We sell bench-top automation from a catalogue to university labs, technical colleges and small workshops.
They ask for a seven-axis collaborative arm with a two-finger gripper that stands on an ordinary bench and works beside people.

1. Payload: 5 kg at the tool flange, gripper counted, at 610 mm from shoulder to flange.
2. Every joint moves at 150°/s or more and at least ±115°. The hand turns at least ±300°, with no lead winding round it.
3. It returns to a taught point within ±0.1 mm.
4. The gripper takes smooth pieces up to 80 mm wide and 1.5 kg between parallel faces, and senses contact at the fingertips.
5. The arm, without gripper and mounting, weighs under 9 kg.
6. It fixes to benches 20 to 40 mm thick without drilling, covers at most 130 x 180 mm of bench top, and does not shift in any move or stop.
7. The flange takes our present tools: six M4 screws on a 49 mm circle, a 31.5 mm pilot, and a 4 mm pin on the same circle, midway between two screws.
8. Supply is 24 V DC, 200 W in usual work.
9. The stop button has two channels. Neither a stop nor a power cut may let the arm fall.
10. The arm is IP54. The gripper works in the dry.
11. Users teach it by leading it by hand. Just behind the hand there are two spare outlets with 24 V and RS485.
12. We plan 1,500 a year, at a works cost of at most €4,500 with the gripper.

We have our own machining, sheet-metal, welding, printing and assembly shops. Regular suppliers do mouldings in plastic and rubber, castings of every kind, forgings, extrusions, pressings, sintered parts, springs, gears, finishing and populated circuit boards.

The designer's answer:

## What 5 kg at 610 mm asks of each joint

With the arm straight out, the payload puts 5 × 9.81 × 0.610 = 29.9 N m on the shoulder. I allow 4.3 kg of arm beyond it, centred 0.32 m out, which adds 13.5 N m: 43 in all. The elbow, 354 mm from the flange, sees 17.4 + 4 = 21 N m. The wrist, 144 mm away, sees 7.1 + 0.6, about 8 N m. With the next joint bent square, the roll joints J3 and J5 see the same moments as the elbow and wrist.

## Main choices

Roll and bend joints alternate and their axes cross. The lengths are 256 + 210 + 144 = 610 mm.

| Question | Taken | Loses, and why |
|---|---|---|
| Joint sizes | three | One size: seven large drives at an estimated 1.04 kg are 7.3 kg, against 4.9 kg for the mix. The arm would reach 10.2 kg. Seven sizes cost more tooling and spares |
| Reducer | strain wave | Planetary with 3 arcminutes of play: 0.00087 × 610 = 0.53 mm at the flange |
| Bend joint | next link hangs on one side | Fork: a second cheek and bearing outside the drive, and a housing that must open for it |
| Finger guide | parallelogram | Slides: 45 mm travel and a 30 mm carriage each side make a fixed rail 150 mm wide. The linkage is that wide only when open, and its palm is 73 mm |
| Mounting | plate with two clamps | One clamp: even on a patch of 25 mm radius, 0.3 × 4,000 × ⅔ × 0.025 = 20 N m against J1's 120 N m peak |

## Three drives for seven joints

| | J1, J2 | J3, J4 | J5 to J7 |
|---|---|---|---|
| Seat | 70 mm | 60 mm | 50 mm |
| Motor × ratio × 78% | 0.85 × 100: 66 N m | 0.5 × 80: 31 N m | 0.18 × 80: 11 N m |
| Reducer, rated / peak | 60 / 120 N m | 30 / 60 N m | 10 / 20 N m |
| Most static load | 43 N m | 21 N m | 8 N m |
| Speed | 180°/s | 225°/s | 225°/s |

A crossed-roller bearing in each reducer carries the link. At roll joints, radial screws join link and drive. At J1's output a 120 N m tilt pivots on the rim of the drive's face and puts about 2 × 120 / (14 × 1.5 × 0.035) = 330 N on the worst of 14 M3 screws, whose friction holds about 400 N. A stop at J2's peak torque asks about 380 N of the worst of J3's ten, too close to call on estimates: their grip is to be measured, and the row strengthened if it slips. A magnet ring on the motor shaft and another on the output shaft give both angles.

## Holding on when the power goes

On J1 to J4 a spring drops a pin between three claws on the motor shaft. The claw disc sits in a slipping clutch, so that a pin falling at speed spares the reducer. It slips at 1 N m × 100 = 100 N m on J1 and J2, above the 43 N m load and below the 120 N m peak. On J3 and J4 it slips at 0.6 × 80 = 48 N m, between 21 and 60. Dry friction varies, so the slip torque is to be measured, and the disc spring changed if it strays. The wrist has friction brakes of 0.25 × 80 = 20 N m.

Two switches in series feed the drives, one for each stop channel. The controller brakes the motors first. The switches open 0.4 s later and the brakes fall.

## Wires past seven turning joints

Power and the data bus run through hollow output shafts with 9 mm bores, 8 mm at the wrist, and take up each turn by twisting. At J7 they also lie in a coil of one and a half turns inside the flange. The gripper and its sensors plug into a socket on the flange itself, so their leads turn with it.

The two spare outlets lie behind J7 under a strap. Their leads run outside the arm from one plug on the base, with loops at the joints.

## Links, and how the main pieces are made

The necks are hollow and curved, so no cutter reaches the inside. At 1,500 a year a gravity die with a sand core pays. A sand core would not survive pressure die casting.

| Pieces | Material | Process, and what it asks |
|---|---|---|
| Base, three housings, three arms | aluminium A356, T6 | gravity die cast, then bored; 3 to 5 mm cored walls |
| Drive housings, tool flange, gripper adapter | 6061-T6 | turned, then milled and drilled |
| Motor and output shafts | 7075-T6 | turned |
| Claw discs | spring steel | laser-cut from hardened strip |
| Caps | ABS | injection-moulded |
| Seam rings; lip seals | silicone; nitrile | pressed |
| Table plate | 6061-T6, 8 mm | laser-cut, tapped |
| Packing plates | 6061-T6, 4 mm | laser-cut |
| Cranks, finger plates | 7075-T6, 3 mm | laser-cut, reamed |
| Gripper links, fingertips, palms | 6061-T6 | milled |
| Drive nut; motor plate | brass; stainless steel | milled; laser-cut |

Bought in: reducers, motors, bearings, wrist brakes, solenoids, encoder rings, connectors, touch pads, gear motor, clamps and straps.

## One screw for both fingers

A smooth 1.5 kg piece weighs 14.7 N. With rubber friction of 0.6 on two faces and a factor of two, each finger must press 14.7 × 2 / (2 × 0.6) = 25 N.

One 10 W gear motor pulls a nut along an M6 screw with 300 N, half to each side. The cranks have 18 mm levers and the links are 73 mm long. Near closed, each finger gets 150 × 18 × cos 18° / (73 × cos 3°) = 35 N before friction; fully open it gets 42 N. The pads open to 2 × (36 + 73 × (sin 34° − sin 26°)) = 90 mm, or 89 mm at the tips, which lean in slightly. Using one motor for both fingers also serves the cost aim.

## Keeping the plate still

The clamps stand 134 mm apart, each screwed up to 4 kN. Against turning they hold 0.3 × 4,000 × 0.134 = 161 N m, over J1's 120 N m peak. Against tipping over the bench edge, 46 mm from the clamps, they hold 2 × 4,000 × 0.046 = 368 N m. A stop at J2's peak with the arm upright, its push 0.52 m above J2, asks 120 + 0.25 × 120 / 0.52 = 178 N m. The panel faces that edge, so the plugs hang clear of the bench top.

A packing plate 50 mm square and 4 mm thick lies between each clamp screw and the bench. The screw's own pad, 22 mm across, would press with 4,000 / 380 = 10.5 N/mm², and could sink into a soft top and work loose. The plate brings that down to 4,000 / 2,470 = 1.6 N/mm², and softwood bears about 2.5 across the grain.

## Assembly and service

Each drive is built and wired on the bench. The arm then goes together from the flange inward, so every drive is plugged in before a link closes over it. Panel and controller go into the base next, then the rubber seam rings and the caps. The arm is screwed to its plate and clamped with the packing plates, then gets its gripper and straps. For service, the seam rings peel off to show the radial screws, and each cap comes off after two screws, with a notch to pry it.

## Check against the brief

| Target | Verdict |
|---|---|
| 5 kg at 610 mm | met at the flange: 43, 21 and 8 N m against 60, 30 and 10 |
| 150°/s, ±115° | met by the drives: 180°/s and ±128° at the least; the outside leads are to be tested |
| Hand ±300°, no winding | met: ±360° |
| ±0.1 mm | to be tested |
| 80 mm, 1.5 kg, contact sensing | width met, 89 mm; grip of 35 N to be tested with friction; touch pads fitted |
| Arm under 9 kg | met: 7.8 kg, which leaves 1.2 kg for the friction brakes named below |
| Bench 20 to 40 mm | met: clamps open 60 mm; the 8 mm plate, 7 mm for the screw's pad and a 4 mm packing plate leave 41 mm |
| 130 x 180 mm | met: 110 x 160 mm |
| No shifting | met by calculation at 0.3 friction; test on smooth tops: below 120 / (4,000 × 0.134) = 0.22 the plate needs a rubber sheet under it |
| Present tools | met: six M4 on 49 mm, a 31.5 mm pilot, and a 4 mm pin hole midway between two screws |
| 24 V, 200 W usual | to be tested; a full lift at J2 takes 43 × 3.14 / 0.78 = 173 W before motor losses, and the whole arm then draws 13.6 A, or 326 W, so the controller must slow or space such lifts to average 200 W |
| Two-channel stop, no fall | two channels wired for an outside button; no fall is missed: the flange drops up to 13 + 9 = 22 mm before the pins hold, below; a power cut at full speed is to be tested |
| IP54 | to be tested; the gripper has no rating |
| Hand guiding, two outlets | buttons and outlets fitted; feel to be tested |
| Working beside people | open: with J2, J4 and J6 turning together the closed fingertips, 0.23 m ahead of the flange, reach 3.14 × 0.84 + 3.93 × (0.584 + 0.374) = 6.4 m/s; speed and force near people are to be set and measured by ISO/TS 15066 before release, at some cost in pace |
| €4,500 | not costed; every part is to be priced at 1,500 a year before release; shared drives, castings, cut plates and the single gripper motor serve it |

Trade-offs I accept, save the pin brakes on J2 to J4 and the unguarded travel; the model below still has both, and the brakes must be replaced and the travel guarded before release:

- The pin brakes let J2 settle by up to 120° / 100 = 1.2°, or 13 mm at the flange, before a claw meets the pin. J4 can add 120° / 80 = 1.5°, or 9 mm. That could catch a hand, so J2 to J4 need friction brakes like the wrist's, well over 43 / 100 = 0.43 N m at J2's motor and 21 / 80 = 0.26 N m at J3's and J4's; their room and weight are to be worked out.
- A 5 kg tool may have its centre at most about 45 mm ahead of the flange. Held in the fingertips, about 2 kg is the limit, for J6 and for the grip.
- The arm's travel is limited by the controller alone; its seven joints have no mechanical stops. So the controller board needs a second processor, which watches angles, speeds and motor currents, and opens the stop switches past a limit; it isn't in the model yet, and once added is to be tested at each limit.
- The outside leads must be tried at both ends of every joint they pass.

design.py (build123d, millimetres) builds the pieces and their assembly, and ends with product, the parts list, where each made piece names the folder of its shop programs. Its other words: bodies: what moves as one, the first standing still; joins: how the copies of a body hold; joints: a tree, each at 0 in the pose drawn; stops: copies that meet at the end of a range; loops: pins that close a linkage; couples: gears, screws, belts and cables; springs: their two ends; order: each copy with the way it comes from, and how far; show: about six seconds of the product at work; stands: false if it is held, hung or bolted down; mounted: what a wall, door or bench holds; edge: stands at a table's edge; yearly: how many are made in a year; spec: the ratings, loads, sizes and flows of such a product; drives: what moves each axis; tools: tool points with their payload; harnesses: wires and cables with their ends, holds and runs, cut to length. Part 1 of 4:

FILE: design.py
"""Seven-axis collaborative arm, 5 kg payload and 610 mm reach, with a two-finger linkage gripper, on a table plate."""

import functools
import math
from types import SimpleNamespace as Sizes

from build123d import *


# ---- Axes J1 to J7; angles count from the arm pointing straight up
SHOULDER_HEIGHT, UPPER_LENGTH, FORE_LENGTH, TOOL_LENGTH = 240.5, 256, 210, 144
POSE = (-79, -65, -2, -107, -80, 86, 8)
TRAVEL = (178, 130, 178, 135, 178, 128, 360)
VOLTS = 24

# ---- Fits and threads
SLIP = 0.015  # off a spigot's radius, H7/g6
PRESS, HUB_PRESS = 0.005, 0.015  # interference on the radius: a bearing ring, the wave generator
BOND, SEAT_BOND = 0.025, 0.01  # glue line, and that of a bearing in its seat
DOWEL_FIT = 0.02  # an ISO 2338 pin's hole is reamed so much smaller where it is pressed in, and so much larger where it slides
SEAM = 0.3  # each link stands back so far from the middle of a joint
LEAD_IN = 0.5
GLAND, GLAND_WIDTH = 0.8, 1.3  # squeezes an O-ring of 1 mm cord by a fifth
PITCH = {2: 0.4, 2.5: 0.45, 3: 0.5, 4: 0.7, 5: 0.8, 6: 1, 8: 1.25}
CLEAR = {2: 2.4, 2.5: 2.9, 3: 3.4, 4: 4.5, 5: 5.5}
HEAD = {2: 3.8, 2.5: 4.5, 3: 5.5, 4: 7, 5: 8.5}  # ISO 4762
SUNK_HEAD = {2: 3.8, 2.5: 4.7, 3: 5.5}  # ISO 14581
SUNK = 0.12  # a countersunk head lies so far under the face

# ---- Joint modules. z runs rearward from the output face; round sizes are radii.
# r: seat; count: screws on an axial circle, and half the places of a radial row; rim, row: the radial rows of the output flange and of the fixed ring; radial: their screws' lengths;
# back: rear of the reducer; flex: flexspline, of gear size 21, 17 or 14; roller: of the crossed-roller bearing; stack: stator over its end windings; recess: width of the front winding's groove;
# case: rear housing; disc: drive board; lid: its cover; posts: board screws; outlet, leads: the motor's wires at the winding and at the board;
# lift: board to cover; dowel: diameter and length of the pin that clocks the link; clutch: thickness, free height and force of the brake's disc spring;
# bolts: the circle of the link's screws, whose tapped holes pass outside the O-ring's track on the output flange.
LARGE = Sizes(name="Large", r=35, count=8, screw=3, foot_screw=3, bolts=30, flange=6.5, dish=5, rim=3.5, row=18.5, radial=(10, 10), back=27, flex=27, roller=3, stator=27, rotor=20, stack=25, recess=6,
              shaft=10, ball=13.5, tube=6, tube_ball=9, bore=4.5, case=27, disc=28, lid=24.5, posts=22, outlet=22.8, leads=20, lift=8, shell=41, band=6, pin_brake=True,
              ratio=100, rated=60, peak=120, speed=180, watts=264, torque=0.85, lead_wire="AWG20", dowel=(4, 12), clutch=(0.4, 1, 130))
MEDIUM = Sizes(name="Medium", r=30, count=6, screw=3, foot_screw=2.5, bolts=25, flange=6, dish=4.2, rim=3, row=17, radial=(10, 8), back=23, flex=22, roller=2.5, stator=23.5, rotor=18, stack=20, recess=5,
               shaft=10, ball=13.5, tube=6, tube_ball=9, bore=4.5, case=24.5, disc=28, lid=24.5, posts=22, outlet=20.3, leads=20, lift=8, shell=35, band=6, pin_brake=True,
               ratio=80, rated=30, peak=60, speed=225, watts=137, torque=0.5, lead_wire="AWG22", dowel=(4, 12), clutch=(0.35, 0.9, 80))
SMALL = Sizes(name="Small", r=25, count=6, screw=2.5, foot_screw=2, bolts=21, flange=6, dish=4.2, rim=3, row=16, radial=(8, 8), back=22, flex=18, roller=2, stator=19, rotor=13, stack=15, recess=5,
              shaft=8.5, ball=11.5, tube=5, tube_ball=7.5, bore=4, case=20.5, disc=21.5, lid=18.5, posts=17.8, outlet=16.8, leads=16.8, lift=6, shell=30, band=5, pin_brake=False,
              ratio=80, rated=10, peak=20, speed=225, watts=63, torque=0.18, lead_wire="AWG24", dowel=(3, 12))
# The motors have many poles and a coil on each tooth. Their air gaps of 40 x 20, 36 x 15 and 26 x 10 carry the rated torques at 15 to 16 kPa, with 78% through the reducer.
WALL, STATOR_WALL, RECESS_DEPTH, END_WINDING, WINDING_GAP, AIR_GAP, BALL_WIDTH = 2.5, 1.5, 1.5, 2.5, 0.5, 0.4, 4
HAT, SHIELD_T, REAR_PLATE, CHAMBER, CASE_WALL = 2, 0.5, 6, 16, 1.5
BOARD_T, COVER_T, BOARD_EYE, LEAD_ANGLE = 1.6, 1, 5.5, 48
TIE_AT, BRIDGE, BAY = (-3.8, -8), 3, -3  # the bus is tied to a bridge across the cover's bay
BUNDLES, BUSH_HEAD, BUSH_LENGTH, BUSH_PRESS = 3 * [4.2] + 4 * [2.7], 1, 4, 0.1  # the bus's diameter in each bore; the rubber bush that grips it where it leaves a pitch joint
ARM_SOCKETS = Sizes(bus_in=(10, -11.3), bus_out=(-11.5, 9.4), motor=(15, 0.5), sensors=(3, 9.8), brake=(-9.6, 18))  # all on the board's open side
WRIST_SOCKETS = Sizes(bus_in=(5, -11.3), bus_out=(-13, 2.2), motor=(12, 1.5), sensors=(1, 9.8), brake=(-5.8, 10.2))
BRAKE_NOTCH = (17.5, 145, 2.5)  # radius, angle and width of the wrist brake's way through its board
FLAT, FLAT_LENGTH = 0.8, 4  # the flat that drives the wave generator
PILOT, RING_GAP, COLLAR, RING_SCREW = 1.6, 0.3, 0.8, 6  # the output flange's spigot; between the reducer's rings; the fixed ring's stop; length of the rigid ring's screws
BALL_SINK, END_PLAY = 0.2, 0.4  # the output shaft's front bearing lies so deep in the wave generator, on the motor shaft's nose, and so far from the output shaft's shoulder
SLOT_PLAY, SLOT_DEPTH = 0.3, 3.3  # a dowel's slot leaves it so much each way, in the direction that a spigot or shoulder fixes; its depth in a link
TORQUE_PIN, TORQUE_PIN_IN, NOTCH_R = (4, 6), 2, 3  # stands from the link's wall into a keyway of the fixed ring; its way past the motor housing
LIP_SEAT, LIP_DEPTH, LIP_FOOT, LIP_GRIP, LIP_PRESS = 3, 2.5, 1.2, 0.4, 0.2  # the seal of a running seam
KEY, KEY_LENGTH, KEY_DEPTH = 2, 6, 1.2  # DIN 6885 A
KEYWAY = (KEY + 0.04, KEY - KEY_DEPTH + 0.1)  # in a hub
CLOCK_PIN = (2.5, 6)  # keeps the rear housing, and so the encoders' zero, from turning
SHAFT_END, HUB_FOOT, HUB_TOP, TUBE_END, MAGNET_TOP = 10, -1.6, 7, 13.5, 14.5  # above the chamber's floor
# The output ring has a master track of 16 pole pairs and a nonius track of 15; the motor ring has one track of 36. Poles so fine
# give 17 to 33 mT at their own sensor and 0.1 mT at the other ring's
MASTER_POLE, MASTER_PAIRS, TRACK_PITCH, MOTOR_POLE, MOTOR_PAIRS = 2, 16, 4, 1.2, 36
OUTPUT_TRACKS, MOTOR_TRACK = MASTER_PAIRS * MASTER_POLE / math.pi - TRACK_PITCH / 2, MOTOR_PAIRS * MOTOR_POLE / math.pi
OUTPUT_RING, MOTOR_RING, EYE_FLAT = 11.5, (12.2, 14.75), 3.9
CLAWS, CLAW_HUB, CLAW_ROOT, CLAW_TIP, CLAW_W, CLAW_Z, CLAW_T = 3, 12, 14.7, 17, 4, 1.8, 1.5
CLUTCH_R, CLUTCH_PLAY, FLANGE_Z, LINING_T, CLUTCH_FITTED, CLIP_T, CLIP_GROOVE, CLIP_ARC = 14.5, 0.1, 0.4, 0.5, 0.6, 0.6, 0.4, 345
CLIP_Z = CLAW_Z + CLAW_T + CLUTCH_FITTED
PIN_AT, PIN_STEM, PIN_STROKE, PIN_FOOT, PIN_COLLAR, LEDGE, BRACKET_T = 20.2, 4, 2, 1.7, 3.4, 8.2, 1.5
COIL_R, COIL_LENGTH, COIL_NOSE, COIL_BORE, COIL_OHMS, PLUNGER_R, PLUNGER_PLAY = 5, 15, 7, 9, 36, 2, 0.15
BRACKET_SCREWS = ((-8, 18.2), (8, 18.2))
SPRING_WIRE, SPRING_OUTER, SPRING_COILS, SPRING_FREE = 0.3, 5.2, 4, 6.3  # 0.23 N with the pin down and 0.53 N with it up
SPRING_FITTED = LEDGE - PIN_STROKE - PIN_COLLAR
BRAKE_BORE, BRAKE_LENGTH, BRAKE_PLATE, BRAKE_DISC, BRAKE_HUB = 9.7, 10.5, 1.4, (14.5, 1), (10.5, 3.4)  # the wrist's brake; disc: radius and thickness; hub: radius and top
BRAKE_SCREWS, BRAKE_ANGLES = 17, (113, 233, 353)  # outside its coil, which lies between radii of 10.9 and 14.2
BAND_T = 1  # black rubber rings over the radial screws
for m in (LARGE, MEDIUM, SMALL):
    m.amps = round(m.watts / VOLTS, 1)
    m.seam = (m.rim + m.row) / 2
    m.collar = m.row - 3  # the shoulder on which the module stops in its link
    m.wave = m.flange + PILOT + 0.4
    m.front_pilot = m.wave + BALL_SINK
    m.teeth = m.row - m.screw / 2 - 0.9  # the mesh and the bearing's race both end here, ahead of the radial screws
    m.pilot = m.flex + 0.4
    m.race = (m.r + m.flex) / 2
    m.dowel_at = m.race + 0.5
    m.track = m.shaft - 0.5  # the shaft seal's, which the front bearing passes over
    m.channel = 5.5 if m is LARGE else 4.5  # for the bus, across the output flange
    m.front = m.back + WALL
    m.jacket = m.stator + STATOR_WALL
    m.winding = m.front - RECESS_DEPTH + WINDING_GAP
    m.iron = (m.winding + END_WINDING, m.winding + m.stack - END_WINDING)
    m.shield = m.winding + m.stack + WINDING_GAP
    m.floor = m.shield + SHIELD_T + REAR_PLATE
    m.rear_ball = m.floor - 1.6 - BALL_WIDTH
    m.case_row = m.floor - 3.9
    m.clock_floor = m.case_row - CLOCK_PIN[0] / 2 - SLOT_PLAY
    m.keys = (sum(m.iron) / 2, m.floor + KEY_LENGTH / 2 - 0.5)
    m.seal = m.back - 3.8
    m.board = m.floor + CHAMBER
    m.cover = m.board + BOARD_T + m.lift
    m.post_angles = (32, 186, 260) if m.pin_brake else (80, 328, 258)  # the uneven posts key the board; the last one carries the cover's bridge
    m.lead_hole, m.sockets, m.phases = (5, ARM_SOCKETS, "UUVVWW") if m.pin_brake else (3, WRIST_SOCKETS, "UVW")
    m.feet = m.jacket + 0.25 + HEAD[m.foot_screw] / 2

# ---- Links. Y is the pitch axis, with the cap toward -Y; Z runs along the neck to the roll joint, whose output face lies at "reach".
# face: the pitch module's output face; end, edge: the closed or capped end and its rounding.
# foot: where the neck's blend starts on the seam side, its tuck, its spread round the barrel in degrees, its fullness.
# rows: cap side (y, z), flank (x, y, z), rear side (y, z), fullness; from "full" on the neck is round.
SHOULDER = Sizes(name="Shoulder housing", pitch=LARGE, roll=LARGE, wall=4, face=-33.5, end=60, edge=12, reach=92, full=82, foot=(-11, 5, 85, 3),
                 rows=[(-9, 43, 30, 23, 42, 49, 42, 2.3), (-19, 53, 28, 17, 56, 42, 57, 2.1), (-39, 68, 36, 6, 70, 41, 70, 2)])
ELBOW = Sizes(name="Elbow housing", pitch=MEDIUM, roll=MEDIUM, wall=3, face=-35.5, end=48, edge=10, reach=86, full=77, foot=(-14.5, 5, 85, 3),
              rows=[(-10, 37, 26, 21, 36, 42, 36, 2.3), (-11, 46, 26, 18, 49, 38, 50, 2.1), (-28, 63, 29, 10, 64, 35, 64, 2)])
WRIST = Sizes(name="Wrist housing", pitch=SMALL, roll=SMALL, wall=3, face=-32, end=44, edge=9, reach=71, full=63, foot=(-12.5, 4, 85, 3),
              rows=[(-9, 32, 24, 19, 31, 40, 31, 2.3), (-9, 39, 22, 18, 42, 36, 43, 2.1), (-21, 53, 24, 9, 54, 31, 54, 2)])
UPPER_ARM = Sizes(name="Upper arm", pitch=LARGE, roll=MEDIUM, wall=4.5, face=SHOULDER.face, end=-44, edge=6, reach=UPPER_LENGTH - ELBOW.reach, full=112, foot=(-23.5, 4, 62, (4, 2)),
                  rows=[(-42, 48, 27, -33, 45, -23, 48, (3, 2)), (-39, 61, 27, -22, 60, -13, 56, 2.6), (-36, 76, 31, -8, 78, 17, 69, 2.2), (-35, 94, 35, 0, 95, 35, 85, 2)],
                  web=4, cap=34, cap_screws=122, cap_name="Shoulder cap")
FOREARM = Sizes(name="Forearm", pitch=MEDIUM, roll=SMALL, wall=4, face=ELBOW.face, end=-45, edge=5, reach=FORE_LENGTH - WRIST.reach, full=98, foot=(-26.5, 4, 62, (4, 2)),
                rows=[(-42, 42, 22, -34, 40, -25, 40, (3, 2)), (-37, 54, 22, -22, 51, -14, 45, 2.6), (-31, 68, 25, -8, 67, 16, 54, 2.2), (-30, 83, 30, 0, 83, 30, 68, 2)],
                web=3.5, cap=29, cap_screws=125, cap_name="Elbow cap")
TOOL_LINK = Sizes(name="Tool link", pitch=SMALL, roll=SMALL, wall=3, face=WRIST.face, end=-40, edge=4.5, reach=120, full=82, foot=(-24, 3, 62, (4, 2)),
                  rows=[(-38, 36, 21, -32, 35, -23.5, 34, (3, 2)), (-35, 44, 21, -20, 42, -12, 36, 2.4), (-31, 55, 26, -6, 52, 22, 40, 2.2), (-30, 68, 30, 0, 66, 30, 54, 2)],
                  web=2.7, cap=24.5, cap_screws=140, cap_name="Wrist cap")
HOUSINGS, ARMS = (SHOULDER, ELBOW, WRIST), (UPPER_ARM, FOREARM, TOOL_LINK)
AROUND, BLEND_SINK, STOP_LIP, LIP_WIDTH, BARREL_CROWN = 28, 0.3, 3, 8, 1.2
CAP_T, CAP_CROWN, CAP_BOSS = 1.5, 2.5, 5
SKIRT_T, WELL_FLOOR, PRY_NOTCH = 1.1, 1.8, (4, 1)

# ---- Base; the port panel faces +X
PLATE_X, PLATE_Y, PLATE_T, PLATE_CORNER = 110, 160, 8, 6
FOOT_DOWEL, FOOT_DOWEL_ANGLES, FOOT_DOWEL_DEPTH = (4, 10), (90, 255), 4
CLAMP_AT, CLAMP_THROAT, CLAMP_BACK, CLAMP_RISE, CLAMP_W, CLAMP_WEB = (9, -67), 62, 22, 31, 15, 6
FAR_CLAMP_AT = (CLAMP_AT[0], -CLAMP_AT[1])  # its mate on the plate's other end, behind the base
CLAMP_OPENING, CLAMP_SCREW, CLAMP_TAIL, BENCH_T = 60, 12, 32, 25
PACKING, PACKING_T = 50, 4  # the square plate between each clamp's screw and the bench; thicker ones leave no room for a 40 mm bench
BENCH = Pos(0, 0, CLAMP_TAIL + CLAMP_BACK + CLAMP_OPENING - PLATE_T)  # the bench's top; heights count from the tip of the clamp's screw
FOOT_R, FOOT_H, FOOT_BOLTS, SCALLOP, BASE_WALL = 53.5, 7, 48, 10, 5
FLARE = ((FOOT_R, 3), (48, 24), (43.5, 50), (LARGE.shell, 86))
PORT_X, PORT_W, PORT_TOP = 51, 46, 69
PANEL_W, PANEL_H, PANEL_T, PANEL_Z = 44, 56, 1.5, 39
WINDOW_W, WINDOW_H, WINDOW_R, WINDOW_DEPTH = 38, 44, 4.5, 20
GASKET_W, GASKET_T, GASKET_SEAT = 2, 1.5, 1  # foam, squeezed by a third when the panel lies on the base
PANEL_SCREWS = [(u, v) for u in (-19, 19) for v in (-25, 25)]
POWER_AT = (-7.5, -10)
IO_AT, GRIPPER_AT, SWITCH_AT, NETWORK_AT = (11.5, -15.4), (11.5, -2.8), (-10.5, 11), (8, 12.8)
NETWORK_D, NETWORK_INSERT = 12, 4.1  # M12 x 1, D-coded, as in IEC 61076-2-101
HATCH_R, BOTTOM_SEAL, BOTTOM_R, BOTTOM_T, BOTTOM_SCREWS = 37, 38.5, 44.4, 2.5, 40.6
STACK_R, STACK_FLAT, STACK_POSTS, STACK_ANGLES, STACK_LIFTS = 36, 24, 31, (60, 180, 300), (8, 22)  # controller boards
DUMP_SIZE, DUMP_AT, DUMP_SCREWS, DUMP_OHMS = (30, 46, 4.5), -6, 19, 3.6  # the braking resistor, on the bottom cover, and each of its two tracks

# ---- Tool flange; z = 0 is its face
FLANGE_BOLTS, FLANGE_PILOT, PILOT_DEPTH = 24.5, 15.75, 2.5  # six M4 on a 49 mm circle; pilot 31.5 H7 as in ISO 9409-1
FLANGE_DOWEL, FLANGE_DOWEL_ANGLE = (4, 10), 90
FLANGE_ROOM, FLANGE_WALL, TOOL_BOARD_R, TOOL_POSTS, TOOL_POST_ANGLES = 20.2, 8, 20, 17.4, (135, 315)
CLIP_POST, CLIP_ANGLE, CLIP_REACH, CLIP_TAB, CLIP_BORE = 6, 180 - TOOL_POST_ANGLES[1], 4.4, 1, 2.4  # a spacer on the tool board carries the clip at the end of the bus's coil
BUTTON_Z, BUTTON_ANGLES, TOOL_SOCKET_ANGLE = -16, (-17, 17), 180
SOCKET_FRONT, SOCKET_BORE, SOCKET_FLOOR = 2, 2.7, -4  # the tool socket's mouth
LATCH_Z, LATCH_BARB, LATCH_T, LATCH_SLIT, LATCH_PLAY = -2, 0.35, 0.3, 1, 0.2  # its plug's four latches
TOOL_PLUG_HEIGHT, TOOL_PLUG_LENGTH = 12, 14

# ---- Gripper: x forward from the flange, y across the jaws, z through the plates
ADAPTER_R, ADAPTER_T, LUG_AT, LUG_X, LUG_Y, LUG_Z = 29, 12, 18, 8, 10, 12
PALM_Y, PALM_Z, PALM_T, PALM_BOX, PALM_NOSE, PALM_EDGE = 31, 17, 3.5, 50, 97, 0.8
CRANK_PIVOT, LINK_PIVOT, LINK_LENGTH, LINK_ANGLE = (62, 30), (80, 12), 73, 26
KNUCKLE_PINS, TIP_PINS = ((88, 57), (97, 59)), ((156, 45), (165, 45))
LINK_Z, CHEEK_T, SIDE_PLAY, EYE = 10, 3, 0.3, 5
OUTER_WINDOW, INNER_WINDOW = (115.5, 14, 12), (LINK_LENGTH / 2, 43, 10)
TIP_FROM, TIP_TO, TIP_T, PAD_FROM, PAD_Y, PAD_T = 152, 224, 8, 175, 36, 5
PAD_SCREWS = [(x, z) for x in (180, 203) for z in (-6, 6)]
TIP_RECESS, TIP_RECESS_DEPTH = (213.5, 13, 10), 3
HUB_FROM, HUB_TO, HUB_Z, HUB_T, HUB_SCREWS = -8, 44, 14, 6, ((5, 6.5), (5, -6.5), (30, 9))
HUB_BAY_AT, HUB_BAY = (25, -8), (22, 5, 2)  # for the touch pads' plugs
LEVER, LEVER_ANGLE, OPENS, SHUTS = 18, 11, 8, 30.5  # 90 mm stroke and 40 N a finger; the pads meet at 29, and the rest takes up the pins' play
TOE_IN = 0.35  # each pad leans in so far, and lies flat once the grip has taken up that play
PIN_TIGHT, PIN_FREE = 3.98, 4.06  # reamed for ISO 2338 pins, 4 m6
NUT_X, NUT_Y, NUT_Z, NUT_GUIDE, GUIDE_DEPTH = 5, 17, 8, 5, 1.5  # half sizes of the drive nut
MOTOR_R, MOTOR_FACE, MOTOR_PLATE_T, MOTOR_PLATE_Y, MOTOR_SCREWS = 11, 45, 3, 17, 8.5
MOTOR_LENGTH = 22 + 15 + 9  # planetary spindle head, flat motor, encoder and driver; it reaches back through the adapter
GRIPPER_SOCKET, PLUG_HEIGHT, PLUG_LENGTH = (38, 20), 21, 20
PANEL_FLANGE, NOSE, STOP_PLUG = 1.5, 7, 32  # panel parts; M8 x 1 coupling as in IEC 61076-2-104

# ---- Nets of the plugs, from pin 1 on
BUS, ARM_BUS = ("+24V", "GND", "CANH", "CANL"), (*3 * ["+24V"], *3 * ["GND"], "CANH", "CANL")
SUPPLY_PINS, SWITCH_PINS = ("GND", "VIN"), ("SWITCH", "ON", "LAMP", "GND")
IO_PINS = ("STOP_1A", "STOP_1B", "STOP_2A", "GND", "ON", "GND", "IN", "OUT")
LINK_PINS = ("+3V3", "GND", "VBUS", "VMID", "RUN1", "RUN2", "STOP1", "STOP2", "SET", "SENSE", "CANH", "CANL", "RS485_A", "RS485_B")
DUMP_PINS, SENSOR_PINS, BRAKE_PINS = ("DUMP", "DUMP", "+24V", "+24V"), ("+3V3", "GND", "SIN", "COS", "NTC"), ("COIL_24V", "BRAKE")
BUS_FUSE, WRIST_FUSE, TOOL_FUSE, BRAKE_FUSE = 15, 5, 1, 0.25  # amps
NETWORK_PINS = ("RX+", "RX-", "TX+", "TX-", "+3V3", "GND")
TOOL_PINS = ("TOOL_24V", "GND", "RS485_A", "RS485_B", "IO1", "IO2")
BUTTON_PINS = ("GUIDE", "GND", "LED1", "PLAY", "GND", "LED2")

# ---- Hook-and-loop straps: link radius, place along the link, width, and the angles of the two leads
STRAP_T, STRAP_BEND, LEAD_EYE = 1, 2, 3.4
STRAPS = {"Base strap": (41, 96, 20, (32, 38)), "Upper arm strap": (35, 144, 20, (151, 158)), "Forearm strap": (30, 108, 18, (178, 186)), "Wrist strap": (30, 92, 18, (214, 229))}
LEAD_SOCKET_R, LEAD_SOCKET_LENGTH, LEAD_SOCKET_CAP, LEAD_SOCKET_Z = 4.5, 32, 6, 69  # the leads' inline sockets lie under the wrist strap, out of J6's crook


# ================================================================ Helpers
def sin(a):
    return math.sin(math.radians(a))


def cos(a):
    return math.cos(math.radians(a))


def polar(r, a, z=0):
    return Vector(r * cos(a), r * sin(a), z)


def circle_of(m, shift=0):
    """Angles of a module's screw circle, from the cable channel on; shift in steps."""
    return [(90 + (k + shift) * 360 / m.count) % 360 for k in range(m.count)]


def row_of(m, fixed):
    """Angles of a row of radial screws; in the output flange, the cable channel and the dowel each take one place."""
    return [a for a in sorted(circle_of(m) + circle_of(m, 0.5)) if fixed or a not in (90, 270)]


def broken(points):
    """A profile (r, z) whose corners (r, z, chamfer) are broken."""
    out = []
    for before, p, after in zip([points[-1], *points], points, [*points[1:], points[0]]):
        ends = [[a + (b - a) * p[2] / math.dist(p[:2], q[:2]) for a, b in zip(p[:2], q)] for q in (before, after)] if len(p) > 2 else [p]
        out += map(tuple, ends)
    return out


def section(points, place=Location()):
    """The half section of a round piece, for revolving about the place's Z axis."""
    with BuildSketch(Plane(place * Plane.XZ.location)) as sketch:
        Polygon(*broken(points), align=None)
    return sketch.sketch


def ring(r0, r1, z0, z1):
    return [(r0, z0), (r1, z0), (r1, z1), (r0, z1)]


def hole(at, along, d, depth, through=True, ream=False, sink=0, bore=None):
    """A drilled hole; sink: a countersink's diameter; bore: a counterbore's (diameter, depth)."""
    return Sizes(at=Vector(at), along=Vector(along), d=d, depth=depth, through=through, ream=ream, sink=sink, bore=bore, tap=0)


def tapped(at, along, d, depth, through=False, pitch=None):
    h = hole(at, along, d, depth, through)
    h.tap = pitch or PITCH[d]
    return h


def drill(holes):
    """Cuts the holes into the piece that is being built."""
    for h in holes:
        r, end = h.d / 2, h.depth
        mouth = [(h.bore[0] / 2, 0), (h.bore[0] / 2, h.bore[1]), (r, h.bore[1])] if h.bore else [(h.sink / 2, -0.2), (h.sink / 2, 0), (r, h.sink / 2 - r)] if h.sink else [(r, -0.2)]
        floor = [(r, end)]
        if h.tap and not h.through:
            r, end = r - h.tap / 2, end + 2 * h.tap
            floor += [(r, h.depth), (r, end)]
        if h.ream and not h.through:
            r, end = r - 0.1, end + 0.6
            floor += [(r, h.depth), (r, end)]
        point = 0 if h.through else r / math.tan(math.radians(59))
        revolve(section([(0, mouth[0][1]), *mouth, *floor, (0, end + point)], Plane(h.at, z_dir=h.along).location), Axis(h.at, h.along), mode=Mode.SUBTRACT)


UP, DOWN, FLIP = Vector(0, 0, 1), Vector(0, 0, -1), Rot(0, 180, 0)


def moved(holes, place):
    return [Sizes(**{**vars(h), "at": (place * Pos(h.at)).position, "along": (place * Pos(h.along)).position - place.position}) for h in holes]


def make_round(profile, holes=()):
    with BuildPart() as part:
        revolve(section(profile), Axis.Z)
        drill(holes)
    return part.part


# ================================================================ Joint module, made pieces
def output_shaft_profile(m):
    end, dish, pilot, top, shoulder = m.floor + TUBE_END, m.r - 10, m.pilot - SLIP, m.flange + PILOT, m.front_pilot - END_PLAY
    return [(dish, 0), (m.r - SLIP, 0, LEAD_IN), (m.r - SLIP, m.flange), (pilot, m.flange), (pilot, top, 0.2), (m.tube + 0.7, top), (m.tube + 0.7, shoulder),
            (m.tube, shoulder), (m.tube, end, 0.3), (m.bore, end, 0.3), (m.bore, m.dish, 1.5), (dish, m.dish)]


def dowel_slot(m):
    """One pin is pressed through the output flange, and stands in a radial slot of the rigid ring and of the link: the spigots centre, and the pin only clocks."""
    with BuildSketch() as sketch:
        with Locations((0, -m.dowel_at)):
            SlotCenterToCenter(2 * SLOT_PLAY, m.dowel[0] + DOWEL_FIT, rotation=90)
    return sketch.sketch


def bolt_angles(m):
    """Of the link's screws and the rigid ring's, between the radial ones; no counterbore lies beside the cable channel."""
    link, rigid = circle_of(m, 0.25), circle_of(m, 0.75)
    return link[:-1] + rigid[-1:], rigid[:-1] + link[-1:]


def row_threads(m, fixed):
    depth = m.radial[fixed] - (m.shell - BAND_T - m.r) + 1
    return [tapped(polar(m.r, a, m.row if fixed else m.rim), polar(-1, a), m.screw, depth, fixed) for a in row_of(m, fixed)]


def output_shaft_holes(m):
    link, rigid = bolt_angles(m)
    return Sizes(dowels=[hole((0, -m.dowel_at), UP, m.dowel[0] - DOWEL_FIT, m.flange, ream=True)],
                 ring=[hole(polar(m.race, a), UP, CLEAR[m.screw], m.flange, bore=(HEAD[m.screw] + 0.5, m.seam - 0.5 - RING_SCREW)) for a in rigid],
                 link=[tapped(polar(m.bolts, a), UP, m.screw, m.flange, True) for a in link],
                 rim=row_threads(m, False))


def make_output_shaft(m):
    """The output flange, with the tube that takes the cables and the output encoder back through the motor."""
    holes = output_shaft_holes(m)
    with BuildPart() as part:
        revolve(section(output_shaft_profile(m)), Axis.Z)
        Box(m.channel, m.r + 1, m.dish, align=(Align.CENTER, Align.MIN, Align.MIN), mode=Mode.SUBTRACT)
        drill(holes.ring + holes.link + holes.rim + holes.dowels)
    return part.part


def seal_groove(m):
    return ring(m.track, m.track + 1.4, m.seal - 0.7, m.seal + 0.7)


def winding_recess(m):
    """The front end winding lies in the housing's wall, round the bearing."""
    return ring(m.stator - 1 - m.recess, m.stator - 1, m.front - RECESS_DEPTH, m.front)


def motor_housing_profile(m):
    nose, pilot, end, seat = m.back - 5.5, m.flex - 0.6 - SLIP, m.floor - 1.6, m.front - BALL_WIDTH
    return [(m.track + 0.3, nose), (pilot - 0.6, nose, 0.3), (pilot - 0.6, m.back - HAT), (pilot, m.back - HAT, 0.3), (pilot, m.back), (m.r - 0.2, m.back), (m.r - 0.2, m.front, 0.3),
            (m.jacket, m.front), (m.jacket, end), (m.stator + 0.5, end, 0.3), (m.stator + 0.5, m.shield), (m.stator + BOND, m.shield), (m.stator + BOND, m.iron[0]),
            (m.stator - 1, m.iron[0]), (m.stator - 1, m.front), (m.ball + SEAT_BOND, m.front, 0.3), (m.ball + SEAT_BOND, seat), (m.ball - 1, seat), (m.ball - 1, seat - 0.5), (m.track + 0.3, seat - 0.5)]


def clock_angle(m):
    return circle_of(m, 0.75)[3]


def clock_slot(m):
    """Open to the motor housing's end, so that the shield alone stops the rear housing."""
    with BuildSketch() as sketch:
        with PolarLocations(m.stator + 1, 1, clock_angle(m)):
            SlotCenterToCenter(2, CLOCK_PIN[0] + DOWEL_FIT)
    return sketch.sketch


def torque_pin_angle(m):
    return circle_of(m, -0.25)[0]


def motor_housing_holes(m):
    return Sizes(feet=[hole(polar(m.feet, a, m.back), UP, CLEAR[m.foot_screw], WALL) for a in circle_of(m, 0.25)],
                 rim=[hole(polar(m.jacket, a, m.case_row), polar(-1, a), CLEAR[2], STATOR_WALL) for a in circle_of(m, 0.75)[::2]])


def make_motor_housing(m):
    holes = motor_housing_holes(m)
    with BuildPart() as part:
        revolve(section(motor_housing_profile(m)), Axis.Z)
        revolve(section(seal_groove(m)), Axis.Z, mode=Mode.SUBTRACT)
        revolve(section(winding_recess(m)), Axis.Z, mode=Mode.SUBTRACT)
        extrude(Pos(0, 0, m.clock_floor) * clock_slot(m), REAR_PLATE, UP, mode=Mode.SUBTRACT)
        with Locations(polar(m.r, torque_pin_angle(m), m.back)):
            Cylinder(NOTCH_R, 2 * WALL, mode=Mode.SUBTRACT)
        drill(holes.feet + holes.rim)
    return part.part


def motor_shaft_profile(m):
    start, end, bore, relief = m.front_pilot + BALL_WIDTH, m.floor + SHAFT_END, m.tube + 0.5, m.tube_ball - 0.9
    journal, pilot, front, rear = m.shaft + PRESS, m.tube_ball - PRESS, m.front - BALL_WIDTH, m.rear_ball + BALL_WIDTH
    nose, neck_end = m.track - SLIP, m.wave + BALL_WIDTH + FLAT_LENGTH
    return [(relief, start), (nose, start, LEAD_IN), (nose, neck_end), (m.track, neck_end + LEAD_IN),
            (m.track, front - LEAD_IN), (journal, front), (journal, m.front), (m.shaft + 1, m.front), (m.shaft + 1, m.iron[0]),
            (journal, m.iron[0]), (journal, rear), (m.shaft, rear + LEAD_IN), (m.shaft, end, 0.3),
            (pilot, end, 0.3), (pilot, end - BALL_WIDTH), (relief, end - BALL_WIDTH), (relief, end - BALL_WIDTH - 0.5), (bore, end - BALL_WIDTH - 0.5),
            (bore, start + 0.5), (relief, start + 0.5)]


def make_motor_shaft(m):
    with BuildPart() as part:
        revolve(section(motor_shaft_profile(m)), Axis.Z)
        with BuildSketch(Plane.YZ.offset(m.shaft - KEY_DEPTH)):
            with Locations(*[(0, z) for z in m.keys]):
                SlotOverall(KEY_LENGTH, KEY, rotation=90)
        extrude(amount=KEY, mode=Mode.SUBTRACT)
        with Locations((m.track - FLAT, 0, m.wave + BALL_WIDTH)):
            Box(2 * FLAT, 2 * m.shaft, FLAT_LENGTH, align=(Align.MIN, Align.CENTER, Align.MIN), mode=Mode.SUBTRACT)
    return part.part


def rotor_spacer_profile(m):
    return ring(m.shaft + 0.05, m.shaft + 1, 0, m.rear_ball - m.iron[1])


def make_rotor_spacer(m):
    return make_round(rotor_spacer_profile(m))


def make_shield(m):
    """Soft steel between the motor and the encoders, notched for the motor's wires."""
    with BuildPart() as part:
        with BuildSketch():
            Circle(m.stator + 0.4)
            Circle(m.shaft + 2, mode=Mode.SUBTRACT)
            with PolarLocations(m.outlet + 5, 1, LEAD_ANGLE):
                SlotCenterToCenter(10, 6, mode=Mode.SUBTRACT)
        extrude(amount=SHIELD_T)
    return part.part


def rear_housing_profile(m):
    start, spigot, step, room = m.floor - REAR_PLATE, m.stator + 0.5 - SLIP, m.floor - CASE_WALL, 15
    return [(m.ball, start, 0.3), (spigot, start, 0.2), (spigot, step), (m.case, step), (m.case, m.board), (room, m.board), (room, m.floor),
            (m.ball - 1.2, m.floor), (m.ball - 1.2, m.floor - 1), (m.ball, m.floor - 1)]


def chamber_outline(m, ledges):
    """The electronics chamber, with lobes for the board's posts, and a gap and ledges for the pin brake."""
    with BuildSketch() as sketch:
        Circle(m.case - CASE_WALL)
        if m.pin_brake:
            Rectangle(2 * COIL_R + 1, m.case + 6, align=(Align.CENTER, Align.MIN))
        for a in m.post_angles:
            with Locations(polar(m.posts + 3, a)):
                SlotCenterToCenter(6, 4.4, rotation=a, mode=Mode.SUBTRACT)
        for x, y in BRACKET_SCREWS if ledges else ():
            with Locations((x, y + 4)):
                SlotCenterToCenter(8, 4.4, rotation=90, mode=Mode.SUBTRACT)
        offset(amount=-3.2)
        offset(amount=3.2)
    return sketch.sketch


def spring_brake_holes():
    return [hole(polar(BRAKE_SCREWS, a, BRAKE_LENGTH), DOWN, 2.2, BRAKE_LENGTH) for a in BRAKE_ANGLES]


def rear_housing_holes(m):
    holes = Sizes(clock=[hole(polar(m.stator + 0.5, clock_angle(m), m.case_row), polar(-1, clock_angle(m)), CLOCK_PIN[0] - DOWEL_FIT, CLOCK_PIN[1] / 2, through=False, ream=True)],
                  posts=[tapped(polar(m.posts, a, m.board), DOWN, 2, 4.5) for a in m.post_angles],
                  rim=[tapped(polar(m.stator + 0.5, a, m.case_row), polar(-1, a), 2, 4.5) for a in circle_of(m, 0.75)[::2]],
                  ways=[hole(polar(m.outlet, LEAD_ANGLE, m.floor - REAR_PLATE), UP, m.lead_hole, REAR_PLATE)])
    if m.pin_brake:
        holes.brake = [tapped((x, y, m.floor + LEDGE), DOWN, 2, 5.4) for x, y in BRACKET_SCREWS]
        holes.ways.append(hole((0, PIN_AT, m.floor - REAR_PLATE), UP, PIN_STEM, REAR_PLATE, ream=True))
    else:
        holes.brake = [tapped(polar(BRAKE_SCREWS, a, m.floor - REAR_PLATE), UP, 2, REAR_PLATE, True) for a in BRAKE_ANGLES]
    return holes


def make_rear_housing(m):
    holes = rear_housing_holes(m)
    with BuildPart() as part:
        revolve(section(rear_housing_profile(m)), Axis.Z)
        extrude(Pos(0, 0, m.floor) * chamber_outline(m, m.pin_brake), LEDGE, UP, mode=Mode.SUBTRACT)
        extrude(Pos(0, 0, m.floor + LEDGE) * chamber_outline(m, False), CHAMBER, UP, mode=Mode.SUBTRACT)
        drill(holes.posts + holes.rim + holes.ways + holes.brake + holes.clock)
    return part.part


def keyed_bore(r):
    with BuildSketch() as sketch:
        Circle(r)
        Rectangle(r + KEYWAY[1], KEYWAY[0], align=(Align.MIN, Align.CENTER))
    return sketch.sketch


def make_claw_disc():
    with BuildPart() as part:
        with BuildSketch() as sketch:
            with PolarLocations(CLAW_ROOT, CLAWS):
                Rectangle(6, CLAW_W)
            Circle(CLAW_TIP, mode=Mode.INTERSECT)
            Circle(CLAW_ROOT)
            fillet([v for v in sketch.vertices() if abs(v.Y) > 0.1], 0.5)
            Circle(CLAW_HUB + CLUTCH_PLAY, mode=Mode.SUBTRACT)
        extrude(amount=CLAW_T)
    return part.part


def brake_hub_profile():
    """It stands on the rear bearing's inner ring; the lining and the claw disc lie on its flange."""
    bore, top = LARGE.shaft + SLIP, CLAW_Z - LINING_T
    return [(bore, HUB_FOOT, 0.3), (CLAW_HUB, HUB_FOOT, 0.3), (CLAW_HUB, FLANGE_Z), (CLUTCH_R, FLANGE_Z), (CLUTCH_R, top), (CLAW_HUB, top), (CLAW_HUB, HUB_TOP, 0.3), (bore, HUB_TOP, 0.3)]


def clip_groove():
    return ring(CLAW_HUB - CLIP_GROOVE, CLAW_HUB, CLIP_Z, CLIP_Z + CLIP_T)


def make_brake_hub():
    with BuildPart() as part:
        revolve(section(brake_hub_profile()), Axis.Z)
        revolve(section(clip_groove()), Axis.Z, mode=Mode.SUBTRACT)
        extrude(keyed_bore(LARGE.shaft), HUB_TOP, both=True, mode=Mode.SUBTRACT)
    return part.part


def brake_pin_profile():
    """The stem runs in the rear housing, the foot stops on its floor with the collar between the claws, and the top is bonded into the plunger."""
    stem, foot = PIN_STEM / 2 - 0.025, 2.7
    return [(0, -5.5), (stem, -5.5, 0.3), (stem, 0), (foot, 0), (foot, PIN_FOOT), (COIL_R, PIN_FOOT), (COIL_R, PIN_COLLAR), (1, PIN_COLLAR), (1, PIN_COLLAR + 3, 0.3), (0, PIN_COLLAR + 3)]


def make_brake_pin():
    return make_round(brake_pin_profile())


def make_brake_spring():
    return make_round(ring(SPRING_OUTER / 2 - SPRING_WIRE, SPRING_OUTER / 2, 0, SPRING_FITTED))


def brake_bracket_holes():
    """Countersunk screws centre the bracket, and the solenoid's shoulder holds it square."""
    return Sizes(nose=[tapped((0, PIN_AT, BRACKET_T), DOWN, COIL_NOSE, BRACKET_T, True, 0.5)],
                 screws=[hole((x, y, BRACKET_T), DOWN, 2.2, BRACKET_T, sink=SUNK_HEAD[2] + 2 * SUNK) for x, y in BRACKET_SCREWS])


def make_brake_bracket():
    (x, y), holes = BRACKET_SCREWS[1], brake_bracket_holes()
    with BuildPart() as part:
        with BuildSketch():
            with Locations((0, y)):
                SlotCenterToCenter(2 * x, 5.7)
            with Locations((0, PIN_AT)):
                Circle(COIL_R)
        extrude(amount=BRACKET_T)
        drill(holes.nose + holes.screws)
    return part.part


def make_drive_board(m):
    """The eye has a flat under the output encoder's chip. The motor's leads, and the solenoid or the brake's leads, come up through notches in the rim."""
    with BuildPart() as part:
        with BuildSketch(mode=Mode.PRIVATE) as eye:
            Circle(BOARD_EYE)
            split(bisect_by=Plane.XZ.offset(-EYE_FLAT))
            fillet(eye.vertices().group_by(Axis.Y)[-1], 1)
        with BuildSketch():
            Circle(m.disc)
            add(eye.sketch, mode=Mode.SUBTRACT)
            for r, a, width in ((m.leads, LEAD_ANGLE, m.lead_hole), (PIN_AT, 90, 2 * COIL_R + 0.8) if m.pin_brake else BRAKE_NOTCH):
                with PolarLocations(r + 5, 1, a):
                    SlotCenterToCenter(10, width, mode=Mode.SUBTRACT)
        extrude(amount=BOARD_T)
        drill([hole(polar(m.posts, a), UP, 2.2, BOARD_T) for a in m.post_angles])
    return part.part


def make_board_cover(m):
    """Guards the board and its plugs, 2 mm or more inside the link's cored wall; the bus comes in by the bay on the neck's side, and is tied to the bridge where it leaves."""
    posts = [polar(m.posts, a) for a in m.post_angles]
    with BuildPart() as part:
        with BuildSketch() as sketch:
            Circle(m.lid)
            split(bisect_by=Plane.XZ.offset(-BAY), keep=Keep.BOTTOM)
            fillet([v for v in sketch.vertices() if abs(v.Y - BAY) < 0.1], 1)
            for p in posts[:-1]:
                SlotCenterPoint((0.9 * p.X, p.Y / 2), p, 5.2)
            with Locations((TIE_AT[0], 0)):
                Rectangle(BRIDGE, -posts[-1].Y, align=(Align.CENTER, Align.MAX))
            with Locations(posts[-1]):
                Circle(2.6)
            with Locations(*posts):
                Circle(CLEAR[2] / 2, mode=Mode.SUBTRACT)
        extrude(amount=COVER_T)
    return part.part


def seam_ring_profile(m):
    return ring(m.shell - BAND_T, m.shell, -m.band / 2, m.band / 2)


def make_seam_ring(m):
    return make_round(seam_ring_profile(m))


def lip_seal_profile(m):
    """z = 0 is the fixed link's mouth. The foot is squeezed between the fixed ring's collar and that link, and the greased lip leans outward onto the other link; each is drawn into what it presses on."""
    bore, seat, edge, root = m.r + COLLAR, m.r + LIP_SEAT, -2 * SEAM - LIP_PRESS, LIP_DEPTH - LIP_FOOT
    return [(bore + 2.1, edge + 0.5), (bore + 1.4, edge), (bore - LIP_GRIP, root + 0.4), (bore - LIP_GRIP, LIP_DEPTH), (seat, LIP_DEPTH), (seat, root), (bore + 1, root)]


def make_lip_seal(m):
    return make_round(lip_seal_profile(m))


# ================================================================ Joint module, bought pieces
def raceway(m, play=0):
    z, half = (m.seam + RING_GAP + m.teeth) / 2, m.roller * sin(45)
    return [(m.race + play, z - half), (m.race + play + half, z), (m.race + play, z + half)]


def rigid_ring_holes(m):
    return [tapped(polar(m.race, a, m.flange), UP, m.screw, m.seam - m.flange, True) for a in bolt_angles(m)[1]]


def make_rigid_ring(m):
    """The reducer's output, with the inner race of the crossed-roller bearing."""
    gland = m.pilot + GLAND_WIDTH
    with BuildPart() as part:
        revolve(section([(m.pilot, m.flange + GLAND), (gland, m.flange + GLAND), (gland, m.flange), (m.r - 0.5, m.flange), (m.r - 0.5, m.seam), (m.race, m.seam), *raceway(m),
                         (m.race, m.teeth), (m.flex + 0.1, m.teeth), (m.flex + 0.1, m.wave), (m.pilot, m.wave)]), Axis.Z)
        extrude(dowel_slot(m), m.seam, UP, mode=Mode.SUBTRACT)
        drill(rigid_ring_holes(m))
    return part.part


def bearing_ring_holes(m):
    return row_threads(m, True) + [tapped(polar(m.feet, a, m.back - HAT), DOWN, m.foot_screw, 6.1 if m is LARGE else 4.1, True) for a in circle_of(m, 0.25)]


def make_bearing_ring(m):
    """The fixed ring: in front the outer race of the crossed-roller bearing, and behind it a full section for the screws and the torque pin's keyway."""
    front, step, end, bore = m.seam + RING_GAP, m.teeth + RING_GAP, m.back - HAT, m.flex + 0.7
    with BuildPart() as part:
        revolve(section([(m.race + 0.05, front), (m.r + COLLAR, front), (m.r + COLLAR, m.collar), (m.r - SLIP, m.collar), (m.r - SLIP, end, 0.3), (bore, end, 0.8), (bore, step),
                         (m.race + 0.05, step), *raceway(m, 0.05)[::-1]]), Axis.Z)
        with BuildSketch(Plane(polar(m.r, torque_pin_angle(m), end), x_dir=DOWN, z_dir=polar(-1, torque_pin_angle(m)))):
            SlotCenterToCenter(2 * (end - m.row + SLOT_PLAY), TORQUE_PIN[0] + DOWEL_FIT)
        extrude(amount=TORQUE_PIN_IN + 0.2, mode=Mode.SUBTRACT)
        drill(bearing_ring_holes(m))
    return part.part


def make_flexspline(m):
    bore = m.flex - 0.6
    return make_round([(bore, m.wave), (m.flex, m.wave), (m.flex, m.back - HAT), (m.r - 0.3, m.back - HAT), (m.r - 0.3, m.back),
                       (bore + GLAND_WIDTH, m.back), (bore + GLAND_WIDTH, m.back - GLAND), (bore, m.back - GLAND)],
                      [hole(polar(m.feet, a, m.back), DOWN, CLEAR[m.foot_screw], HAT) for a in circle_of(m, 0.25)] + [hole(polar(m.r, torque_pin_angle(m), m.back), DOWN, 2 * NOTCH_R, HAT)])


def make_wave_generator(m):
    """Pressed onto the motor shaft's flatted nose, up to its shoulder."""
    seat, pilot = m.wave + BALL_WIDTH, m.tube_ball - PRESS
    with BuildPart() as part:
        revolve(section([(pilot, m.wave), (m.flex - 0.65, m.wave), (m.flex - 0.65, m.teeth), (m.shaft + 3, m.teeth), (m.shaft + 3, seat + FLAT_LENGTH), (pilot, seat + FLAT_LENGTH)]), Axis.Z)
        with BuildSketch(Plane.XY.offset(motor_shaft_profile(m)[0][1])):
            Circle(m.track - SLIP - HUB_PRESS)
            split(bisect_by=Plane.YZ.offset(m.track - FLAT), keep=Keep.BOTTOM)
        extrude(amount=FLAT_LENGTH, mode=Mode.SUBTRACT)
    return part.part

def make_stator(m):
    (a, b), bore, coil = m.iron, m.rotor + AIR_GAP, m.stator - 1.3
    return make_round([(bore, a), (bore + 0.8, a), (bore + 0.8, a - END_WINDING, 0.8), (coil, a - END_WINDING, 0.8), (coil, a), (m.stator, a, 0.3), (m.stator, b),
                       (coil, b), (coil, b + END_WINDING), (bore + 0.8, b + END_WINDING, 0.8), (bore + 0.8, b), (bore, b)])


def make_rotor(m):
    with BuildPart() as part:
        revolve(section([(m.shaft, m.iron[0], 0.3), *ring(m.shaft, m.rotor, *m.iron)[1:]]), Axis.Z)
        extrude(keyed_bore(m.shaft + PRESS), m.floor, mode=Mode.SUBTRACT)
    return part.part


def make_ball_ring(bore, outside, inner):
    """One ring of a thin-section ball bearing."""
    parting = bore + 0.35 * (outside - bore)
    return make_round([(bore, 0, 0.2), (parting, 0), (parting, BALL_WIDTH), (bore, BALL_WIDTH, 0.2)] if inner else
                      [(parting + 0.05, 0.3), (outside - 1, 0.3), (outside - 1, 0), (outside, 0, 0.2), (outside, BALL_WIDTH, 0.2), (outside - 1, BALL_WIDTH),
                       (outside - 1, BALL_WIDTH - 0.3), (parting + 0.05, BALL_WIDTH - 0.3)])


def make_motor_magnet(m):
    """A steel cup with the track on its rim. It shuts the brake's hub in, and a puller that grips under it draws both rings off."""
    bore, (inner, outer), web = m.shaft + BOND, MOTOR_RING, SHAFT_END + 1
    return make_round([(bore, HUB_TOP, 0.3), (m.shaft + 0.9, HUB_TOP), (m.shaft + 0.9, web), (outer, web), (outer, MAGNET_TOP), (inner, MAGNET_TOP), (inner, web + 0.8), (bore, web + 0.8)])


def make_output_magnet(m):
    """A steel disc with both tracks on its face; it stops on the tube's end."""
    bore, foot, web = m.tube + BOND, SHAFT_END + 0.2, SHAFT_END + 2.3
    return make_round([(bore, foot, 0.3), (m.tube + 0.8, foot), (m.tube + 0.8, web), (OUTPUT_RING, web), (OUTPUT_RING, MAGNET_TOP), (m.bore, MAGNET_TOP, 0.3), (m.bore, TUBE_END), (bore, TUBE_END)])


def make_solenoid():
    bore, top = PLUNGER_R + PLUNGER_PLAY, BRACKET_T + COIL_LENGTH
    return make_round([(bore, 0), (COIL_NOSE / 2, 0, 0.2), (COIL_NOSE / 2, BRACKET_T), (COIL_R, BRACKET_T), (COIL_R, top, LEAD_IN), (0, top), (0, COIL_BORE), (bore, COIL_BORE)])


def make_plunger():
    top = SPRING_FITTED + COIL_BORE
    return make_round([(1 + BOND, 0), (PLUNGER_R, 0), (PLUNGER_R, top), (0, top), (0, 3), (1 + BOND, 3)])


def make_disc_spring(m):
    """Its rim is drawn half of its squeeze into the claw disc."""
    t, free, _ = m.clutch
    bore, rim = CLAW_HUB + CLUTCH_PLAY, (CLUTCH_FITTED - free) / 2
    return make_round([(bore, CLUTCH_FITTED - t), (CLUTCH_R, rim), (CLUTCH_R, rim + t), (bore, CLUTCH_FITTED)])


def make_clutch_clip():
    with BuildPart() as part:
        revolve(section(ring(CLAW_HUB - CLIP_GROOVE, CLAW_HUB + 1.2, 0, CLIP_T)), Axis.Z, CLIP_ARC)
    return part.part


def make_spring_brake(m):
    """Friction plate, armature and magnet in one; its rim is relieved for the board's posts and the motor's leads."""
    (disc, t), (hub, top) = BRAKE_DISC, BRAKE_HUB
    with BuildPart() as part:
        with BuildSketch():
            offset(chamber_outline(m, False), -0.2)
            with PolarLocations(m.leads + 5, 1, LEAD_ANGLE):
                SlotCenterToCenter(10, m.lead_hole, mode=Mode.SUBTRACT)
        extrude(amount=BRAKE_LENGTH)
        revolve(section([(0, 0), (hub + 0.3, 0), (hub + 0.3, BRAKE_PLATE), (disc + 0.2, BRAKE_PLATE), (disc + 0.2, BRAKE_PLATE + t + 0.1), (hub + 0.3, BRAKE_PLATE + t + 0.1),
                         (hub + 0.3, top + 0.4), (BRAKE_BORE, top + 0.4), (BRAKE_BORE, BRAKE_LENGTH), (0, BRAKE_LENGTH)]), Axis.Z, mode=Mode.SUBTRACT)
        drill(spring_brake_holes())
    return part.part


def make_friction_disc(m):
    (disc, t), (hub, top), face, sleeve = BRAKE_DISC, BRAKE_HUB, BRAKE_PLATE + 0.05, BRAKE_BORE - 0.4
    with BuildPart() as part:
        revolve(section([(0, HUB_FOOT), (hub - 0.5, HUB_FOOT), (hub - 0.5, FLANGE_Z), (hub, FLANGE_Z), (hub, face), (disc, face), (disc, face + t), (hub, face + t),
                         (hub, top), (sleeve, top), (sleeve, HUB_TOP), (0, HUB_TOP)]), Axis.Z)
        extrude(keyed_bore(m.shaft + SLIP), HUB_TOP, both=True, mode=Mode.SUBTRACT)
    return part.part


def make_cable_bush(m, bundle):
    bore, shank = bundle / 2 - BUSH_PRESS, m.bore + BUSH_PRESS
    return make_round([(bore, -BUSH_HEAD, 0.8), (shank + 2, -BUSH_HEAD, 0.4), (shank + 2, 0), (shank, 0), (shank, BUSH_LENGTH, 0.3), (bore, BUSH_LENGTH, 0.8)])


def make_key():
    with BuildPart() as part:
        with BuildSketch(Plane.YZ):
            SlotOverall(KEY_LENGTH, KEY, rotation=90)
        extrude(amount=KEY)
    return part.part


def make_o_ring(bore):
    with BuildPart() as part:
        Torus(bore / 2 + 0.5, 0.5)
    return part.part


def make_screw(standard, d, length):
    r = d / 2
    head = {"ISO4762": lambda: [(r, 0), (HEAD[d] / 2, 0), (HEAD[d] / 2, d, 0.1 * d), (0, d)],
            "ISO7045": lambda: [(r, 0), (d, 0), (d, 0.8 * d, 0.4 * d), (0, 0.8 * d)],
            "ISO7380": lambda: [(r, 0), (0.95 * d, 0), (0.95 * d, 0.15 * d), (0.45 * d, 0.55 * d), (0, 0.55 * d)],
            "ISO14581": lambda: [(r, r - SUNK_HEAD[d] / 2), (SUNK_HEAD[d] / 2, 0), (0, 0)]}[standard]()
    with BuildPart() as part:
        revolve(section([(0, -length), (r, -length, 0.1 * d), *head]), Axis.Z)
        with BuildSketch(Plane.XY.offset(head[-1][1])):
            RegularPolygon(0.42 * d, 6)
        extrude(amount=-0.4 * d, mode=Mode.SUBTRACT)
    return part.part


def make_standoff(d, length, stud):
    """A hexagon spacer, tapped at the top; below it has a stud or is tapped too."""
    with BuildPart() as part:
        with BuildSketch():
            RegularPolygon(d - 0.25, 6, major_radius=False)
        extrude(amount=length)
        if stud:
            Cylinder(d / 2, stud, align=(Align.CENTER, Align.CENTER, Align.MAX))
        drill(standoff_holes(d, length, stud))
    return part.part


def standoff_holes(d, length, stud):
    return [tapped((0, 0, length), DOWN, d, 2 * d + 0.5 if stud else length, True)]


# ================================================================ Links
def pitch_place(k):
    """The pitch module in a link's coordinates; its cable channel points along the arm and away from the housing's neck."""
    return Plane((0, k.face, 0), x_dir=(1 if k in HOUSINGS else -1, 0, 0), z_dir=(0, 1, 0)).location


def roll_place(k):
    return Pos(0, 0, k.reach) * (Location() if k in HOUSINGS else FLIP)


def lap(fullness):
    """Round a section, from its rear side; fullness: 2 is an ellipse, or (cap side, rear side)."""
    sides = fullness if isinstance(fullness, tuple) else (fullness, fullness)
    turns = [(t, sides[cos(t) > 0]) for i in range(AROUND) for t in [360 * i / AROUND]]
    return [(cos(t) / q, sin(t) / q) for t, n in turns for q in [(abs(cos(t)) ** n + abs(sin(t)) ** n) ** (1 / n)]]


def hoop(y0, z0, x, y, z, y1, z1, fullness):
    """Points round a neck through one row's cap side, flanks and rear side."""
    def bow(a, mid, b, c):
        return mid + c * (b - a) / 2 + c * c * ((a + b) / 2 - mid)
    return [Vector(x * s, bow(y0, y, y1, c), bow(z0, z, z1, c)) for c, s in lap(fullness)]


def round_hoops(r, start, end):
    return [hoop(-r, z, r, 0, z, r, z, 2) for z in (start, (start + end) / 2, end)]


def foot_hoops(k):
    """Where the neck lies on its barrel, and the way it leaves it, along the barrel's own surface."""
    start, tuck, spread, fullness = k.foot
    (ya, ea), (yb, eb) = sorted([(start, tuck), (k.end, k.edge)])
    lo, hi = ya + ea * (1 - math.pi / 3), yb - eb * (1 - math.pi / 3)
    on, off = [], []
    for (c, s), aim in zip(lap(fullness), hoop(*k.rows[0])):
        along = (lo + hi) / 2 + c * (hi - lo) / 2
        y = min(max(along, ya + ea), yb - eb)
        edge = eb if along > y else ea
        out = Vector(sin(spread * s), 0, cos(spread * s))
        normal = out * math.cos((along - y) / edge) + Vector(0, math.sin((along - y) / edge), 0)
        p = out * (k.pitch.shell - edge) + Vector(0, y, 0) + normal * (edge - BLEND_SINK)
        on.append(p)
        off.append(p + (aim - p - normal * (aim - p).dot(normal)) * 0.45)
    return [on, off]


def faired(hoops):
    """Three sections to a span, on smooth curves that the hoops pull into shape."""
    net = [[p * 2 - q for p, q in zip(*hoops[:2])], *hoops, [p * 2 - q for p, q in zip(*hoops[:-3:-1])]]
    weights = [((1 - t) ** 3, 3 * t ** 3 - 6 * t * t + 4, 1 + 3 * t + 3 * t * t - 3 * t ** 3, t ** 3) for t in (0, 1 / 3, 2 / 3)]
    return [[(a * w[0] + b * w[1] + c * w[2] + d * w[3]) / 6 for a, b, c, d in zip(*net[i:i + 4])] for i in range(len(hoops) - 1) for w in weights] + [hoops[-1]]


def neck(hoops, root):
    """A loft through the hoops, closed inside the barrel by a stub that runs down to z = root."""
    def wire(points):
        return Wire([Edge.make_spline(points, periodic=True, parameters=list(range(AROUND + 1)))])
    side = Shell.make_loft([wire(h) for h in faired(hoops)]).face()
    near, far = sorted((e for e in side.edges() if e.is_closed), key=lambda e: e.center(CenterOf.MASS).Z)
    mid = sum(p.Y for p in hoops[0]) / AROUND
    stub = wire([Vector(p.X * 0.5, mid + (p.Y - mid) * 0.7, root) for p in hoops[0]])
    return Solid(Shell([side, Face(Wire([far])), Face.make_surface_from_curves(near, stub.edge()), Face(stub)])).fix()


def neck_hoops(k):
    m = k.roll
    groove = k.reach + m.rim if k in HOUSINGS else k.reach - m.row
    return [*foot_hoops(k), *(hoop(*row) for row in k.rows), *round_hoops(m.shell, k.full, groove - m.band / 2)]


def barrel(k, wall=0):
    """The body of revolution about the pitch axis; with a wall, the room in a housing."""
    m, end, crown = k.pitch, k.end - k.face - wall, BARREL_CROWN if k in HOUSINGS else 0
    start = m.back if wall else m.seam + math.copysign(SEAM, end)
    with BuildPart() as part:
        with BuildSketch(Plane((0, k.face, 0), x_dir=(0, 0, -1), z_dir=(1, 0, 0))) as sketch:
            with BuildLine():
                Polyline((0, end + crown), (0, start), (m.shell - wall, start), (m.shell - wall, end - crown / 2))
                TangentArc((0, end + crown), (m.shell - wall, end - crown / 2), tangent=(1, 0)) if crown else Line((0, end), (m.shell, end))
            make_face()
            fillet(sketch.vertices().group_by(Axis.X)[-1].sort_by(Axis.Y)[-1 if end > 0 else 0], k.edge - wall)
        revolve(axis=Axis.Y)
    return part.part


def neck_room(k):
    """The cored way through a neck: the skin less the wall, narrowing to a window in the barrel."""
    m, outer, inner = k.pitch, neck_hoops(k), []
    for before, here, after in zip(outer[1:], outer[2:-3], outer[3:]):
        normals = [(after[i] - before[i]).cross(here[(i + 1) % AROUND] - here[i - 1]).normalized() for i in range(AROUND)]
        inner.append([p - n * k.wall for p, n in zip(here, normals)])
    if k in HOUSINGS:
        y0, y1, z = inner[0][AROUND // 2].Y + 3, inner[0][0].Y + 1, 0.6 * m.shell
        return neck([hoop(y0, z, 0.6 * m.shell, (y0 + y1) / 2, z, y1, z, 2.3), *inner, *round_hoops(k.roll.shell - k.wall, k.full, k.reach - STOP_LIP)], 0)
    y0, y1 = k.face - k.web + 0.5, k.face + m.dish - 0.3
    throat = [hoop(y0, z, x, (y0 + y1) / 2, z, y1, z, 3) for x, z in ((6, m.r - 4), (10, m.shell + 1))]
    return neck([*throat, *inner, *round_hoops(k.roll.shell - k.wall, k.full, k.reach - k.roll.back)], m.r - 7).split(Plane.XY.offset(m.r - 2))


def fixed_seat(m):
    """The bore that takes a module's fixed ring and its lip seal, in the module's coordinates."""
    mouth = m.seam + SEAM
    return [(0, mouth), (m.r + LIP_SEAT + LEAD_IN, mouth), (m.r + LIP_SEAT, mouth + LEAD_IN), (m.r + LIP_SEAT, mouth + LIP_DEPTH), (m.r + 1, mouth + LIP_DEPTH),
            (m.r + 1, m.collar), (m.r, m.collar, 0.3), (m.r, m.back + 1), (0, m.back + 1)]


def output_seat(m, way, depth):
    """The bore that takes a module's output flange, and the way on through its floor."""
    mouth = m.seam - SEAM
    return [(0, -depth), (way, -depth), (way, 0), (m.r, 0), (m.r, mouth - LEAD_IN), (m.r + LEAD_IN, mouth), (0, mouth)]


def sleeve(m, fixed):
    """A link's end at a roll joint: the seam ring's groove and the lip beside it."""
    row, way = (m.row, 1) if fixed else (m.rim, -1)
    mouth, lip, root = m.seam + way * SEAM, row - way * m.band / 2, row + way * (m.band / 2 + 1)
    return [(0, mouth), (m.shell, mouth), (m.shell, lip), (m.shell - BAND_T, lip), (m.shell - BAND_T, root), (0, root)]


def row_holes(m, fixed, in_barrel=False):
    """Countersunk radial holes under a seam ring; a barrel has none where its neck stands in the driver's way."""
    return [hole(polar(m.shell - BAND_T, a, m.row if fixed else m.rim), polar(-1, a), CLEAR[m.screw], m.shell - m.r, sink=SUNK_HEAD[m.screw] + 2 * SUNK)
            for a in row_of(m, fixed) if not (in_barrel and abs(a - 270) < 30)]
